**Hand-over after the visit to the key-cutting chain**

They cut keys in some 600 shops, and their customers complain about loose bunches that rattle and wear through pockets. They want a folding key organizer to sell at the counter: the customer's own keys fold into a slim body, and the body is the handle when a key is in use. They expect 100,000 a year.

**Keys.** Two to eight a body, mostly 2.0 to 2.2 mm thick, with holes from 4.2 mm. Their test set of five must fold in together:

| Key | Hole to tip | Blade width | Thickness |
|---|---|---|---|
| Dimple | 63 mm | 8.6 mm | 2.3 mm |
| Door | 52.5 mm | 6 mm | 2.0 mm |
| Gate | 45.5 mm | 8.3 mm | 2.0 mm |
| Cabinet | 41 mm | 5.5 mm | 2.0 mm |
| Mailbox | 38 mm | 6 mm | 2.0 mm |

Bows are up to 25 mm wide and may show. Tips may not.

**Size.** Keys aside, at most 100 mm long and 25 mm wide. Loaded, at most 20 mm thick. At most 30 g without keys.

**Use**
- A thumb opens any folded key, with 1 to 5 N at 45 mm from its pivot. Each key swings at least 180 degrees and stays where it is left. Keys weigh up to 20 g.
- The owner changes keys and sets the stiffness with a coin up to 1.7 mm thick. The setting must hold in the pocket, and also after many changes of keys.
- It turns a stiff lock (1 N m), and a door gets pulled open by its key (100 N).
- It lives in a damp pocket with coins, and must not rust.

**Look and price.** Black body. They will pay 2.50 euros ex works, packed, so we can't afford much work on each one.

# The design

## What the keys and the pocket fix

The 4.2 mm key hole limits the axle to about 4 mm. The 63 mm dimple key sets the length, and the 20 mm limit sets how the keys are stacked. Three loads matter: 100 N sideways on an axle, 1 N m of twist about a key, and a light, steady grip on each key's bow.

Two plates, two heads and a small adjusting gap take 1.8 + 2 + 2 + 0.15 + 2 = 7.95 mm. That leaves 12 mm for keys and washers.

## Five keys in 20 mm

| Layout | Thickness or width | Result |
|---|---|---|
| One post, all keys on it | 5 keys and 6 washers: 12.1 + 7.95 = 20.05 mm; 8 keys of 2.0 mm: 26.7 mm | Too thick |
| Two posts, three layers | 7.5 + 7.95 = 15.5 mm | A wide blade must lie beside another, at least 8.3 + 5.5 = 13.8 mm across, too much for a narrow body |
| Two posts, four layers | 9.8 + 7.95 = 17.75 mm | Chosen |

Only cabinet and door, two narrow blades, share a layer. Dimple, gate and mailbox each have their own, with 0.3 mm between layers. Where a key needs a free layer opposite, two 1 mm filler washers hold it open. Both stacks come to 9.8 mm, so the plates stay parallel.

The posts stand 75 mm apart. A 12 mm filler on the far post leaves 75 - 6 = 69 mm, so the 63 mm key swings past with about 6 mm to spare.

For other sets of keys the owner levels the stacks with 11 thin washers and 14 fillers, 6 of them fitted and 8 loose in the box. One 2.0 mm key a post takes 3 washers and 7 fillers, 9.9 mm. Four keys of 2.2 mm take 5 washers, 10.3 mm.

## A waist for the thumb

A straight plate 20 mm wide would hide every blade. The plate is therefore an S: the edge comes to about 3.6 mm from the centre line on one side, and on the other side 21 mm further along. The waist stays about 10 mm wide. A symmetrical waist with the same reach would be only 7 mm wide and a third weaker.

The plates are 86 x 19.8 x 2 mm, with 3 mm corners and a 0.8 mm bevel that takes the sharp edge off the outside. Two shallow V facets, up to 0.5 mm deep, mark each outer face. To hold the price, one blanking die serves both plates: the bottom one is the same blank turned over.

Aluminium is settled by mass. The whole weighs about 24 g; steel plates would add some 22 g and break the 30 g limit. Nylon is about 25 times less stiff, so it would need plates nearly three times as thick, and the body would reach about 25 mm.

## Friction that survives wear

With a plain screw and no spring, 0.1 mm of wear takes away the whole grip. An 8 x 4.2 x 0.4 mm disc spring has only about 0.2 mm of travel and pushes with some 200 N, far too stiff. A hard rubber O-ring, 5.5 x 1.5 mm, sits under the screw's head instead. Set, it is squeezed by 0.3 mm and pushes with an estimated 55 N, still to be tested.

- Friction torque on a key: 2 faces x 0.2 x 55 N x 3.8 mm = 84 N mm, or 1.9 N at 45 mm.
- A 20 g key with its weight 25 mm out makes only 5 N mm, so it stays put.

The ring lies in a recess 1.05 mm deep in the bottom plate. After another 0.15 mm the screw's head seats on the plate around it, at an estimated 120 N, so the ring can't be crushed. The recess is 8.3 mm wide and the ring 8.5 mm, so it stays in when keys are changed.

So light a clamp won't keep a screw from turning. Thread adhesive has to be renewed at each change of keys. A nylon plug in the side of the screw binds at any setting and can be used again.

## An axle through a 4.2 mm hole

An M4 screw and nut would let the keys ride on a thread and would need a second tool. I use a smooth 4.0 mm barrel with an M3 screw inside it. A knurled neck, 4.6 mm in a 4.5 mm hole, is pressed into the top plate, so one coin is enough.

The barrel is tapped for 8 mm from its head and bored to 3.1 mm below that. It enters the bottom plate by 1.0 mm and stops 1.15 mm short of the screw's head, so the screw clamps the stack and not the barrel. The screw engages 4.25 mm of thread.

The worst pull is on the lowest key, 8.6 mm from the barrel's root. With no help from the bottom plate, 100 N x 8.6 mm / 4.3 mm³ = 200 MPa, and a fully tightened screw adds 120 N / 5.5 mm² = 22 MPa. Soft 304 yields at about 205 MPa, so a soft barrel may bend slightly, and a much larger one wouldn't pass the keys. The posts are therefore cold-worked to the 450 MPa of an A2-70 screw, about twice the worst stress.

## Materials and processes at 100,000 a year

| Piece | Material | Process | What it asks of the shape |
|---|---|---|---|
| Top and bottom plate | Aluminium 6061-T6, black anodised | Pierced and blanked from 2 mm strip; facets, bevel and recesses milled, seats reamed; tumbled | One outline, turned over for the bottom; rounded corners; a cutter's radius at the facet points |
| Post (2) | Stainless 304, cold-worked | Cold headed with its knurl, drilled, tapped, passivated | A low head, no undercut, chamfered thread mouth |
| Screw (2) | Stainless 304 | Cold headed, slotted, thread rolled, drilled for the plug, passivated | Thread ends short of the head |
| Washer (11) | Stainless 304 | Compound die, tumbled, passivated | A plain ring without burrs |

Bought: ISO 7093 M4 washers as fillers, NBR O-rings of 90 Shore A, and nylon locking pellets. The keys are the owner's.

## Putting it together

1. Press both posts into the top plate from its outer face and lay it down, barrels up.
2. Thread on washers, keys and fillers, and level the stacks.
3. Put on the bottom plate and press a ring into each recess.
4. Press the plugs into the screws, then tighten the screws until the keys swing but stay.

To change keys, the owner takes out both screws, lifts off the bottom plate with its rings, levels the new stacks and puts plate and screws back.

## Against the brief

| Target | Verdict |
|---|---|
| Test set folds in, tips covered | Met: each blade's end lies more than 1 mm inside the plates' edge, and the two blades in one layer clear each other by 0.4 mm |
| Two to eight keys, 2.0 to 2.2 mm | Stack height met, at most 10.3 mm. Folding more than five isn't shown: more blades must share layers, and two wide ones don't fit side by side. Which sets fold in has to be laid out before release |
| 100 x 25 mm | Met: about 87 x 20 mm; the fillers stand 0.5 mm past the plate ends |
| 20 mm thick | Met: 17.75 mm, and 18.25 mm with the tallest stack |
| 30 g | Met with the test set, about 24 g. With two keys all 14 fillers are fitted, and it comes to about 30 g, right at the limit, so the fillers must change to aluminium, about 7 g lighter |
| 1 to 5 N at 45 mm | To be tested; 1.9 N expected for a key that moves alone, but (84 + 84 x 48 / 27) / 45 = 5.2 N where the door key pushes the cabinet key out too, a miss. The rings must be set looser: at 45 N it would be 4.2 N |
| Swing of 180 degrees | Met: the longest key passes the far fillers by 6 mm; for a full turn, the door and cabinet keys each need the other out of the way, as they share a layer |
| Thumb opens any key | To be tested. Folded straight, the mailbox key's blade would lie 0.8 mm inside the waist's edge and need a fingernail. It therefore folds to 3 degrees toward the bare side, where friction holds it as it does the cabinet key: 27 mm x sin 3° = 1.4 mm, so 0.6 mm stands out. The gate key would stand out only 0.2 mm and folds to 2 degrees the same way, which brings it 27 mm x sin 2° = 0.9 mm further out; the others stand out 0.7 mm or more. Nothing stops either key at its place, and pushed in straight the mailbox key still needs a fingernail, so whether owners leave them there, and a thumb then opens them, is to be tested. For the mailbox key a detent at 3 degrees, or a waist about 1.5 mm deeper, has to be worked out. Pushed at their bare edges, the door and cabinet keys swing toward each other, so one pushes the other out too |
| Coin of 1.7 mm | Met: 1.8 mm slot |
| Setting holds | To be tested |
| Lock, 1 N m | To be tested: 1000 N mm / 10 mm = 100 N at the washers' edges, so the ring yields, by 0.15 mm at most before the head seats |
| Door pull, 100 N | Barrel and press seat are to be tested. By the sum the barrel holds: 222 MPa, or 231 MPa with the tallest stack, without the bottom plate's help, against the 450 MPa of the cold-worked posts. Soft 304, at 205 MPa, would miss it. The harder posts wear drills and taps faster |
| No rust | To be tested; stainless steel and anodised aluminium serve it |
| 2.50 euros | Not costed; pieces, assembly and packing must be priced first. One blank outline for both plates, headed posts and screws, and stock rings and fillers serve it; the milled facets and the harder posts work against it |

Weak spots still open:
- **Waist.** A 100 N pinch in mid-span with the keys swung out gives 100 x 75 / 4 / 6.4 mm³ = 293 MPa with the bevel taken off, and the facets add to it. Yield is about 275 MPa, so the plate would stay bent. Folded keys prop it. A 2.5 mm blank would cure it for 1 mm more thickness, but its 3 g would take the body with two keys to about 33 g. Aluminium fillers bring that down to about 26 g, so both changes must be made; neither is in the model yet.
- **Post.** The neck is only 1.5 mm long and the barrel's wall 0.45 mm.
- **Tall stacks.** At 10.3 mm the barrel enters the bottom plate by only 0.5 mm, 0.3 mm of it taper. It must grow by 0.5 mm, which still clears the screw's head.
- **Loose washers.** A turning key may drag its neighbour along, which then hasn't stayed where it was left. Washers that can't turn need a flat on the barrel's thin wall, so I'd ask the chain whether they can live with this. Until they answer, the need isn't met; if they can't, the flat must be worked out.

design.py (build123d, millimetres) builds the pieces and their assembly, and ends with product, the parts list, where each made piece names the folder of its shop programs. Its other words: bodies: what moves as one, the first standing still; joins: how the copies of a body hold; joints: a tree, each at 0 in the pose drawn; stops: copies that meet at the end of a range; order: each copy with the way it comes from, and how far; show: about six seconds of the product at work; stands: false if it is held, hung or bolted down; yearly: how many are made in a year; spec: the ratings, loads, sizes and flows of such a product.

FILE: design.py
"""Folding key organizer for two to eight keys: two S-shaped plates clamp five of them on two screw posts."""
from math import ceil, radians, tan

from build123d import *


# Plates: the outline repeats after half a turn
PLATE_L, PLATE_W, PLATE_T = 86, 20, 2
END_W, WIDEST_Y = 8.5, 30.5
WAIST_X, WAIST_Y = 3.5, 10.5
CORNER_R, BEVEL = 3, 0.8
POST_PITCH = 75
FACET_X, FACET_Y, FACET_ANGLE, FACET_DEPTH = 0.7, 1, 36, 0.5  # a V, deepest at its point, that runs out at the widest place
FACET_R = 0.8  # the point of the V keeps the cutter's radius
PLATE_HOLE_D = 4.3
SEAT_D, SEAT_CHAMFER = 4.5, 0.2  # reamed in the top plate for the post's neck
RECESS_D = 8.3  # in the bottom plate; it grips the rubber ring's rim, so that the ring stays in when the screw is out

# Post and screw: ISO M3 x 0.5 thread
HEAD_D, HEAD_H, HEAD_R = 10, 1.8, 0.8
THREAD_D, THREAD_PITCH, MOUTH_D = 3, 0.5, 3.3
BARREL_D = 4  # passes the usual hole of a house key, 4.2 and over
BARREL_ENTRY = 1  # the tip locates the bottom plate and stays clear of the screw's head
LEAD_W, LEAD_L = 0.2, 0.3  # the tip's lead-in for keys, washers and plate
THREAD_L, BORE_D = 8, 3.1  # the post is tapped from its head; the rest of the barrel clears the screw
NECK_D, NECK_L, NECK_LEAD = SEAT_D + 0.1, 1.5, 0.4  # over its knurl, which keeps the pressed post from spinning
ROOT_R, TIP_CHAMFER = 0.2, 0.3
SCREW_L, SCREW_HEAD_H, THREAD_RUN_OUT = 12, 2, 1.5 * THREAD_PITCH
PLUG_D, PLUG_L, PLUG_Z = 1.5, 1.2, 2 - SCREW_L  # a nylon plug binds in the post's thread and locks the screw at any setting
PLUG_GRIP = 0.04  # by which the plug stands beyond its hole's wall and the thread's crests
SLOT_W, SLOT_DEPTH = 1.8, 0.9  # takes a coin
RING_BORE, RING_CORD, RING_SHORE = 5.5, 1.5, 90  # O-ring, the pivot's spring; squeezed, it still passes the barrel
SET_SQUEEZE, FULL_SQUEEZE = 0.2, 0.3  # about 55 N as set, and 120 N when the screw's head seats on the plate

# Washers
WASHER_BORE = 4.3
WASHER_D, WASHER_T = 10, 0.3  # they part the keys from each other and from the plates
FILLER_D, FILLER_T = 12, 1  # ISO 7093 M4; they keep a layer free for the key opposite, and stand in for missing keys

# The owner's keys: the hole is at the origin and the blade points along +x
KEY_HOLE_D = 4.3
KEY_T, DIMPLE_T = 2, 2.3
ROUND_BOW_D, ROUND_BOW_X = 23, 5
WARD_RUN_OUT = 4  # a ward is a groove along the blade: (start, from y, to y, depth)
DOOR_BLADE = [(12, -7.5), (16.5, -4.8), (19.5, -6), (21, -5), (22.5, -1.5), (25, -1.3), (27, -1.8), (32, -1.2), (34, 0),
              (36, -1.2), (38, 0), (40, -1.2), (42, 0), (44, -1.2), (46, 0), (48, -1.2), (50.5, -0.8), (52.5, 0.8), (51, 4),
              (24.5, 4), (21, 4.5), (19.5, 6), (16.5, 4.8), (12, 7.5)]
DOOR_WARD = (13, -3, 0.3, 0.8)
GATE_BLADE = [(12, -7.5), (17, -5.5), (19, -4.5), (41.5, -4.5), (45.5, -1.8), (45.5, 0.8), (44.5, 1.5), (41.5, 1.5),
              (40.5, 3.8), (38.5, 3), (36.5, 3.8), (34.5, 2.4), (32, 3.8), (21, 3.8), (21, 5.5), (12, 7.5)]
GATE_WARD = (18, 0.3, 4.5, 0.8)
MAILBOX_BOW, MAILBOX_BOW_R = [(-5, 8), (14, 8)], 2
MAILBOX_BLADE = [(13, -4), (19, -4), (19, -3), (36, -3), (38, -0.5), (36, 2.8), (33.5, 2.8), (32, 1.6), (30, 2.8),
                 (26, 2.8), (24, 1.8), (22, 3), (19, 3), (19, 4), (13, 4)]
MAILBOX_WARD = (15, -1, 0.5, 0.8)
CABINET_BOW, CABINET_BOW_R = [(-6, 4.5), (1, 9.3), (11.3, 9.3), (13.5, 4.5)], 1
CABINET_BLADE = [(13, -4.7), (39.5, -4.7), (41, -3), (40.7, -2.2), (39, -2.2), (37, 0.2), (35.5, 0), (34.5, 0.8),
                 (32, 0.8), (29.7, -1), (28.5, -1), (27.3, 0.2), (25.7, -0.4), (24, 0.7), (22.5, 0.2), (21, 0.8),
                 (18.5, 0.8), (18.5, 3.7), (13, 3.7)]
CABINET_WARD = (14, -2, 2.5, 0.4)
RIM_W, RIM_H = 0.8, 0.2  # round the bows of the cabinet key and the door key
DIMPLE_BOW, DIMPLE_BOW_R, DIMPLE_EDGE = [(-6, 11), (14.5, 12.5), (19, 5.7)], 4, 0.3
DIMPLE_BLADE, DIMPLE_TIP_CHAMFER = [(33.5, 5.7), (33.5, 4.3), (60, 4.3), (63, 3.3)], 0.7
BOW_HOLE_D, BOW_HOLES = 3.8, [(9.6, 0), (12.7, 6.6), (12.7, -6.6), (-1.7, 7.5), (-1.7, -7.5)]
DIMPLE_WARDS = [(27, -6, -4.3, 0.5), (28, -2.2, -0.6, 0.6), (26, 0.4, 1.2, 0.3), (25, 2.5, 4.3, 0.6)]
DIMPLE_UNDER_WARD = (25, 2.5, 4.3, 0.9)
DIMPLE_Y, DIMPLE_FLOOR_D = 1, 1.5
DIMPLES = [(39, 0.5), (43, 1.1), (47, 0.4), (51, 1.2), (55, 1.2), (59, 1)]  # place, depth

# The stacks, from the bottom plate up. The dimple, gate and mailbox keys each face a spacer and fold in near the
# centre line; the narrow blades of the cabinet and door keys lie side by side. Spacers between the keys
NEAR, FAR = -POST_PITCH / 2, POST_PITCH / 2
SPACER = ["Washer", "Filler washer", "Filler washer", "Washer"]
STACKS = {NEAR: ["Washer", "Cabinet key", *SPACER, "Dimple key", *SPACER],
          FAR: ["Washer", "Door key", "Washer", "Gate key", *SPACER, "Washer", "Mailbox key", "Washer"]}
KEYS = {"cabinet": 51, "dimple": 242, "door": 316.5, "gate": 246, "mailbox": 272}  # the way each key points
FOLDED = {"cabinet": 99, "dimple": 90, "door": 272.5, "gate": 272, "mailbox": 273}  # the last two lean out at the waist, for the thumb

# Worked out
POSTS = [(0, NEAR), (0, FAR)]
HALF_OUTLINE = [(END_W / 2, -PLATE_L / 2), (PLATE_W / 2, -WIDEST_Y), (WAIST_X, WAIST_Y), (PLATE_W / 2, WIDEST_Y), (END_W / 2, PLATE_L / 2)]
OUTLINE = HALF_OUTLINE + [(-x, -y) for x, y in HALF_OUTLINE]
FACET_SPREAD, FACET_SLOPE = tan(radians(FACET_ANGLE / 2)), FACET_DEPTH / (WIDEST_Y - FACET_Y)
RING_H, RECESS_DEPTH = RING_CORD * (1 - SET_SQUEEZE), RING_CORD * (1 - FULL_SQUEEZE)
HEAD_GAP = RING_H - RECESS_DEPTH  # as set, the screw's head bears on the ring alone
STACK_Z = SCREW_HEAD_H + HEAD_GAP + PLATE_T
THICKNESS = {f"{key.title()} key": KEY_T for key in KEYS} | {"Dimple key": DIMPLE_T, "Washer": WASHER_T, "Filler washer": FILLER_T}
STACK_H = sum(THICKNESS[piece] for piece in STACKS[FAR])  # any set of keys is levelled to this, or up to 0.7 more: four keys of 2.2 fit a post
FILLERS_PACKED = 2 * ceil((STACK_H - KEY_T - 3 * WASHER_T) / FILLER_T)  # enough for one key a post; the spare ones stay in the box
TOP_Z = STACK_Z + STACK_H
BARREL_L = PLATE_T + STACK_H + BARREL_ENTRY
BORE_L = HEAD_H + BARREL_L - THREAD_L
SCREW_REACH = SCREW_L - HEAD_GAP - PLATE_T + BARREL_ENTRY  # into the post; all past BORE_L is in its thread
SCREW_TURN = [round(360 * travel / THREAD_PITCH) for travel in (-SCREW_REACH, HEAD_GAP)]  # from right out to seated


def stacked():
    """Each copy on the posts: its name, its post and its height."""
    placed = []
    for y, stack in STACKS.items():
        z = STACK_Z
        for piece in stack:
            placed.append(piece)
            yield f"{piece}-{placed.count(piece)}", (0, y, z)
            z += THICKNESS[piece]


PLACES = dict(stacked())


def side_plate():
    """Bevelled plate with two sloping V facets in its upper face."""
    with BuildPart() as plate:
        with BuildSketch() as outline:
            Polygon(*OUTLINE, align=None)
            fillet(outline.vertices(), CORNER_R)
        extrude(amount=PLATE_T)
        chamfer(plate.edges().group_by(Axis.Z)[-1], BEVEL)
        floor = Plane((FACET_X, FACET_Y, PLATE_T - FACET_DEPTH), x_dir=(1, 0, 0), z_dir=(0, -FACET_SLOPE, 1))
        with BuildSketch(floor) as vee:
            Polygon((0, 0), (FACET_SPREAD * WIDEST_Y, WIDEST_Y), (-FACET_SPREAD * WIDEST_Y, WIDEST_Y), align=None)
            fillet(vee.vertices().sort_by(Axis.Y)[0], FACET_R)
        facet = extrude(amount=PLATE_T, mode=Mode.PRIVATE)
        with PolarLocations(0, 2):
            add(facet, mode=Mode.SUBTRACT)
    return plate.part


def make_top_plate():
    with BuildPart() as plate:
        add(side_plate())
        with Locations(*[(x, y, PLATE_T) for x, y in POSTS]):
            CounterSinkHole(SEAT_D / 2, SEAT_D / 2 + SEAT_CHAMFER, counter_sink_angle=90)
    return plate.part


def make_bottom_plate():
    with BuildPart() as plate:
        add(side_plate().mirror(Plane.YZ))  # its outer face, here upward, mirrors the top plate's
        with Locations(*[(x, y, PLATE_T) for x, y in POSTS]):
            CounterBoreHole(PLATE_HOLE_D / 2, RECESS_D / 2, RECESS_DEPTH)
    return plate.part


def headed(height, *shank):
    """A low round head standing on z = 0, over a shank given by its (radius, z) corners from the tip up."""
    with BuildPart() as blank:
        with BuildSketch(Plane.XZ) as section:
            Polygon((0, shank[0][1]), *shank, (HEAD_D / 2, 0), (HEAD_D / 2, height), (0, height), align=None)
            fillet(section.vertices().group_by(Axis.Y)[-1].sort_by(Axis.X)[-1], HEAD_R)
            fillet(section.vertices().filter_by_position(Axis.Y, 0, 0), ROOT_R)
        revolve(axis=Axis.Z)
    return blank.part


POST_SHANK = [(BARREL_D / 2 - LEAD_W, -BARREL_L), (BARREL_D / 2, LEAD_L - BARREL_L), (BARREL_D / 2, -NECK_L - NECK_LEAD),
              (NECK_D / 2, -NECK_L), (NECK_D / 2, 0)]


def make_post():
    """The keys' axle; the knurl is drawn as a plain neck"""
    with BuildPart() as post:
        add(headed(HEAD_H, *POST_SHANK))
        with Locations((0, 0, HEAD_H)):
            CounterSinkHole(THREAD_D / 2, MOUTH_D / 2, counter_sink_angle=90)
        with Locations(Location((0, 0, -BARREL_L), (180, 0, 0))):
            Hole(BORE_D / 2, BORE_L)
    return post.part


PLUG_SEAT = Location((THREAD_D / 2, 0, PLUG_Z), (0, 90, 0))


def make_screw():
    with BuildPart() as screw:
        add(headed(SCREW_HEAD_H, (THREAD_D / 2, -SCREW_L), (THREAD_D / 2, 0)))
        chamfer(screw.edges().sort_by(Axis.Z)[0], TIP_CHAMFER)
        with Locations((0, 0, SCREW_HEAD_H)):
            Box(HEAD_D, SLOT_W, 2 * SLOT_DEPTH, mode=Mode.SUBTRACT)
        with Locations(PLUG_SEAT):
            Hole(PLUG_D / 2, PLUG_L)
    return screw.part


def make_locking_plug():
    """In its place in the screw, its end pressed round by the post's thread."""
    with BuildPart() as plug:
        with Locations(PLUG_SEAT):
            Cylinder(PLUG_D / 2 + PLUG_GRIP, 2 * PLUG_L)
        Cylinder(THREAD_D / 2 + PLUG_GRIP, 2 * SCREW_L, mode=Mode.INTERSECT)
    return plug.part


def flat_washer(diameter, thickness):
    with BuildPart() as washer:
        with BuildSketch():
            Circle(diameter / 2)
            Circle(WASHER_BORE / 2, mode=Mode.SUBTRACT)
        extrude(amount=thickness)
    return washer.part


def make_washer():
    return flat_washer(WASHER_D, WASHER_T)


def make_filler_washer():
    return flat_washer(FILLER_D, FILLER_T)


def make_rubber_ring():
    """Drawn free: it reaches into the plate and the screw's head by its squeeze."""
    with BuildPart() as ring:
        Torus((RING_BORE + RING_CORD) / 2, RING_CORD / 2)
    return ring.part


def both_sides(half):
    """An outline that is symmetric about the blade."""
    return [(x, -y) for x, y in half] + half[::-1]


def round_bow():
    with BuildSketch() as bow:
        with Locations((ROUND_BOW_X, 0)):
            Circle(ROUND_BOW_D / 2)
    return bow.sketch


def angular_bow(half, radius):
    with BuildSketch() as bow:
        Polygon(*both_sides(half), align=None)
        fillet(bow.vertices(), radius)
    return bow.sketch


def ward(thickness, start, y0, y1, depth):
    """A groove along the upper face of a blade, which runs out toward the bow."""
    floor = thickness - depth
    with BuildPart() as groove:
        with BuildSketch(Plane.XZ.offset(-y1)):
            Polygon((start, thickness), (start + WARD_RUN_OUT, floor), (PLATE_L, floor), (PLATE_L, thickness), align=None)
        extrude(amount=y1 - y0)
    return groove.part


def serrated_key(bow, blade, ward_sizes, rim=False):
    groove = ward(KEY_T, *ward_sizes)
    with BuildPart() as key:
        with BuildSketch():
            add(bow)
            Polygon(*blade, align=None)
            Circle(KEY_HOLE_D / 2, mode=Mode.SUBTRACT)
        extrude(amount=KEY_T)
        add(groove, mode=Mode.SUBTRACT)
        if rim:
            with BuildSketch(Plane.XY.offset(KEY_T)):
                add(bow)
                offset(amount=-RIM_W)
                Circle(FILLER_D / 2, mode=Mode.SUBTRACT)
            extrude(amount=-RIM_H, mode=Mode.SUBTRACT)
    return key.part


def make_door_key():
    return serrated_key(round_bow(), DOOR_BLADE, DOOR_WARD, rim=True)


def make_gate_key():
    return serrated_key(round_bow(), GATE_BLADE, GATE_WARD)


def make_mailbox_key():
    return serrated_key(angular_bow(MAILBOX_BOW, MAILBOX_BOW_R), MAILBOX_BLADE, MAILBOX_WARD)


def make_cabinet_key():
    return serrated_key(angular_bow(CABINET_BOW, CABINET_BOW_R), CABINET_BLADE, CABINET_WARD, rim=True)


def make_dimple_key():
    grooves = [ward(DIMPLE_T, *sizes) for sizes in DIMPLE_WARDS]
    grooves.append(ward(DIMPLE_T, *DIMPLE_UNDER_WARD).mirror(Plane.XY.offset(DIMPLE_T / 2)))
    with BuildPart() as key:
        with BuildSketch() as outline:
            Polygon(*both_sides(DIMPLE_BOW + DIMPLE_BLADE), align=None)
            fillet(outline.vertices().sort_by(Axis.X)[:2 * len(DIMPLE_BOW)], DIMPLE_BOW_R)
            Circle(KEY_HOLE_D / 2, mode=Mode.SUBTRACT)
            with Locations(*BOW_HOLES):
                Circle(BOW_HOLE_D / 2, mode=Mode.SUBTRACT)
        extrude(amount=DIMPLE_T)
        chamfer(key.edges().filter_by(Axis.Y).group_by(Axis.X)[-1], DIMPLE_TIP_CHAMFER)
        rim = key.faces().sort_by(Axis.Z)[-1].outer_wire().edges()
        chamfer([edge for edge in rim if edge.bounding_box().min.X < DIMPLE_BLADE[0][0] - DIMPLE_EDGE], DIMPLE_EDGE)
        add(grooves, mode=Mode.SUBTRACT)
        for x, depth in DIMPLES:
            with Locations((x, DIMPLE_Y, DIMPLE_T - depth / 2)):
                Cone(DIMPLE_FLOOR_D / 2, DIMPLE_FLOOR_D / 2 + depth, depth, mode=Mode.SUBTRACT)
    return key.part


def key_place(key):
    return Location(PLACES[f"{key.title()} key-1"], (0, 0, KEYS[key]))


def pivot(key, washer, **more):
    """A key turns on its post; the squeezed ring presses the washers on its bow, and friction keeps it where it is left."""
    return {"name": key, "type": "hinge", "on": "frame", "moves": key, "at": list(key_place(key).position), "axis": [0, 0, 1],
            "holds_by": [washer, f"{key.title()} key-1"], **more}


def fold(*keys):
    return {key: FOLDED[key] - KEYS[key] for key in keys}


def setting(name, y, copy):
    """A screw sets the friction of its stack, and comes right out to change keys; its nylon plug keeps the setting."""
    return {"name": name, "type": "screw", "on": "frame", "moves": name, "at": [0, y, SCREW_HEAD_H], "axis": [0, 0, 1],
            "pitch": THREAD_PITCH, "range": SCREW_TURN, "comes_out": True, "holds_by": [f"Rubber ring-{copy}", f"Screw-{copy}"]}


if __name__ == "__main__":
    post, screw, plug, ring = make_post(), make_screw(), make_locking_plug(), make_rubber_ring()
    washer, filler = make_washer(), make_filler_washer()
    assembly = Compound(children=[
        Location((0, 0, TOP_Z)) * make_top_plate(),  # Top plate-1
        Location((0, 0, STACK_Z), (0, 180, 0)) * make_bottom_plate(),  # Bottom plate-1
        *[Location((x, y, TOP_Z + PLATE_T)) * post for x, y in POSTS],  # Post
        *[Location((x, y, SCREW_HEAD_H), (0, 180, 0)) * screw for x, y in POSTS],  # Screw
        *[Location((x, y, SCREW_HEAD_H), (0, 180, 0)) * plug for x, y in POSTS],  # Locking plug
        *[Location((x, y, SCREW_HEAD_H + RING_H / 2)) * ring for x, y in POSTS],  # Rubber ring
        *[Location(at) * washer for copy, at in PLACES.items() if copy.startswith("Washer")],  # Washer
        *[Location(at) * filler for copy, at in PLACES.items() if copy.startswith("Filler")],  # Filler washer
        key_place("cabinet") * make_cabinet_key(),  # Cabinet key-1
        key_place("dimple") * make_dimple_key(),  # Dimple key-1
        key_place("door") * make_door_key(),  # Door key-1
        key_place("gate") * make_gate_key(),  # Gate key-1
        key_place("mailbox") * make_mailbox_key(),  # Mailbox key-1
    ])

ALUMINIUM = {"material": "aluminium 6061-T6", "finish": "black anodised"}
STAINLESS = {"material": "stainless steel 304", "finish": "stainless steel"}
OWNERS_KEY = {"prop": True, "material": "brass C260", "finish": "nickel"}
M3 = {"d": THREAD_D, "pitch": THREAD_PITCH}
product = {
    "name": "Folding key organizer",
    "yearly": 100000,
    "stands": False,  # carried in a pocket and worked in the hand; laid down, it may roll onto a key's tip
    "pieces": {
        "Top plate": {"folder": "top_plate", **ALUMINIUM},
        "Bottom plate": {"folder": "bottom_plate", **ALUMINIUM},
        "Post": {"folder": "post", **STAINLESS, "material": "stainless steel 304 cold-worked to 450 MPa",
                 "threads": [{"male": False, **M3, "from": [0, 0, HEAD_H], "to": [0, 0, HEAD_H - THREAD_L]}]},
        "Screw": {"folder": "screw", **STAINLESS, "threads": [{"male": True, **M3, "from": [0, 0, -THREAD_RUN_OUT], "to": [0, 0, -SCREW_L]}]},
        "Locking plug": {"bought": "nylon thread-locking pellet for M3, 1.6 x 1.2", "material": "PA6", "finish": "blue plastic"},
        "Washer": {"folder": "washer", **STAINLESS},
        "Filler washer": {"bought": f"large washer ISO7093 M4, 12 x 1, stainless A2, {FILLERS_PACKED} packed with each organizer", **STAINLESS},
        "Rubber ring": {"bought": f"ORING {RING_BORE}x{RING_CORD} NBR {RING_SHORE} Shore A", "material": "rubber NBR", "finish": "black rubber"},
        "Cabinet key": {"bought": "cut cabinet key, 47 long", **OWNERS_KEY},
        "Dimple key": {"bought": "cut dimple key, 69 long", **OWNERS_KEY},
        "Door key": {"bought": "cut cylinder key, 59 long", **OWNERS_KEY},
        "Gate key": {"bought": "cut cylinder key, 52 long", **OWNERS_KEY},
        "Mailbox key": {"bought": "cut mailbox key, 43 long", **OWNERS_KEY},
    },
    # The washers ride loose, and a turning key may drag one and the next key with it; they are listed with the frame
    "bodies": {"frame": ["Top plate-1"], "near screw": ["Screw-1", "Locking plug-1"], "far screw": ["Screw-2", "Locking plug-2"],
               **{key: [f"{key.title()} key-1"] for key in KEYS}},
    "joins": [["Post-1", "Top plate-1", "press"], ["Post-2", "Top plate-1", "press"],
              ["Locking plug-1", "Screw-1", "press"], ["Locking plug-2", "Screw-2", "press"]],
    "joints": [  # every key turns all round, the door key once the cabinet key is out of its way
        pivot("cabinet", "Washer-1"),
        pivot("dimple", "Washer-3"),
        pivot("door", "Washer-6", after={"cabinet": 180}),
        pivot("gate", "Washer-7"),
        pivot("mailbox", "Washer-10"),
        setting("near screw", NEAR, 1),
        setting("far screw", FAR, 2),
    ],
    "stops": [{"joint": "near screw", "at": SCREW_TURN[1], "between": ["Screw-1", "Bottom plate-1"]},
              {"joint": "far screw", "at": SCREW_TURN[1], "between": ["Screw-2", "Bottom plate-1"]}],

    "order": [
        {"put": ["Top plate-1"]},
        {"put": ["Post-1", "Post-2"], "from": [0, 0, 1], "travel": 20},
        *[{"put": [copy], "from": [0, 0, -1], "travel": 20} for copy in sorted(PLACES, key=lambda copy: -PLACES[copy][2])],
        *[{"group": f"screw {i}", "steps": [{"put": [f"Screw-{i}"]}, {"put": [f"Locking plug-{i}"], "from": [-1, 0, 0], "travel": 5}]} for i in (1, 2)],
        *[{"put": copies, "from": [0, 0, -1], "travel": 20} for copies in (
            ["Bottom plate-1"], ["Rubber ring-1", "Rubber ring-2"], ["@screw 1"], ["@screw 2"])],
    ],
    "show": [
        {"move": fold("cabinet", "dimple", "gate", "mailbox"), "seconds": 1.6},  # the keys fold in between the plates
        {"move": fold("door"), "seconds": 0.8},
        {"move": {"dimple": 28}, "seconds": 1.4},  # one swings out in line with the body, ready for its lock
        {"move": {"door": 0, "mailbox": 130}, "seconds": 1},
        {"move": {key: 0 for key in KEYS}, "seconds": 1.4},
    ],

    "spec": {"loads": [
        {"on": "Top plate-1", "newtons": 100, "way": [0, 0, -1], "at": [0, 0, TOP_Z + PLATE_T]},  # a hard pinch on the waist
        {"on": "Post-1", "newtons": 100, "way": [0, -1, 0], "at": [0, NEAR, STACK_Z + STACK_H / 2]},  # a door pulled by its key
    ]},
}
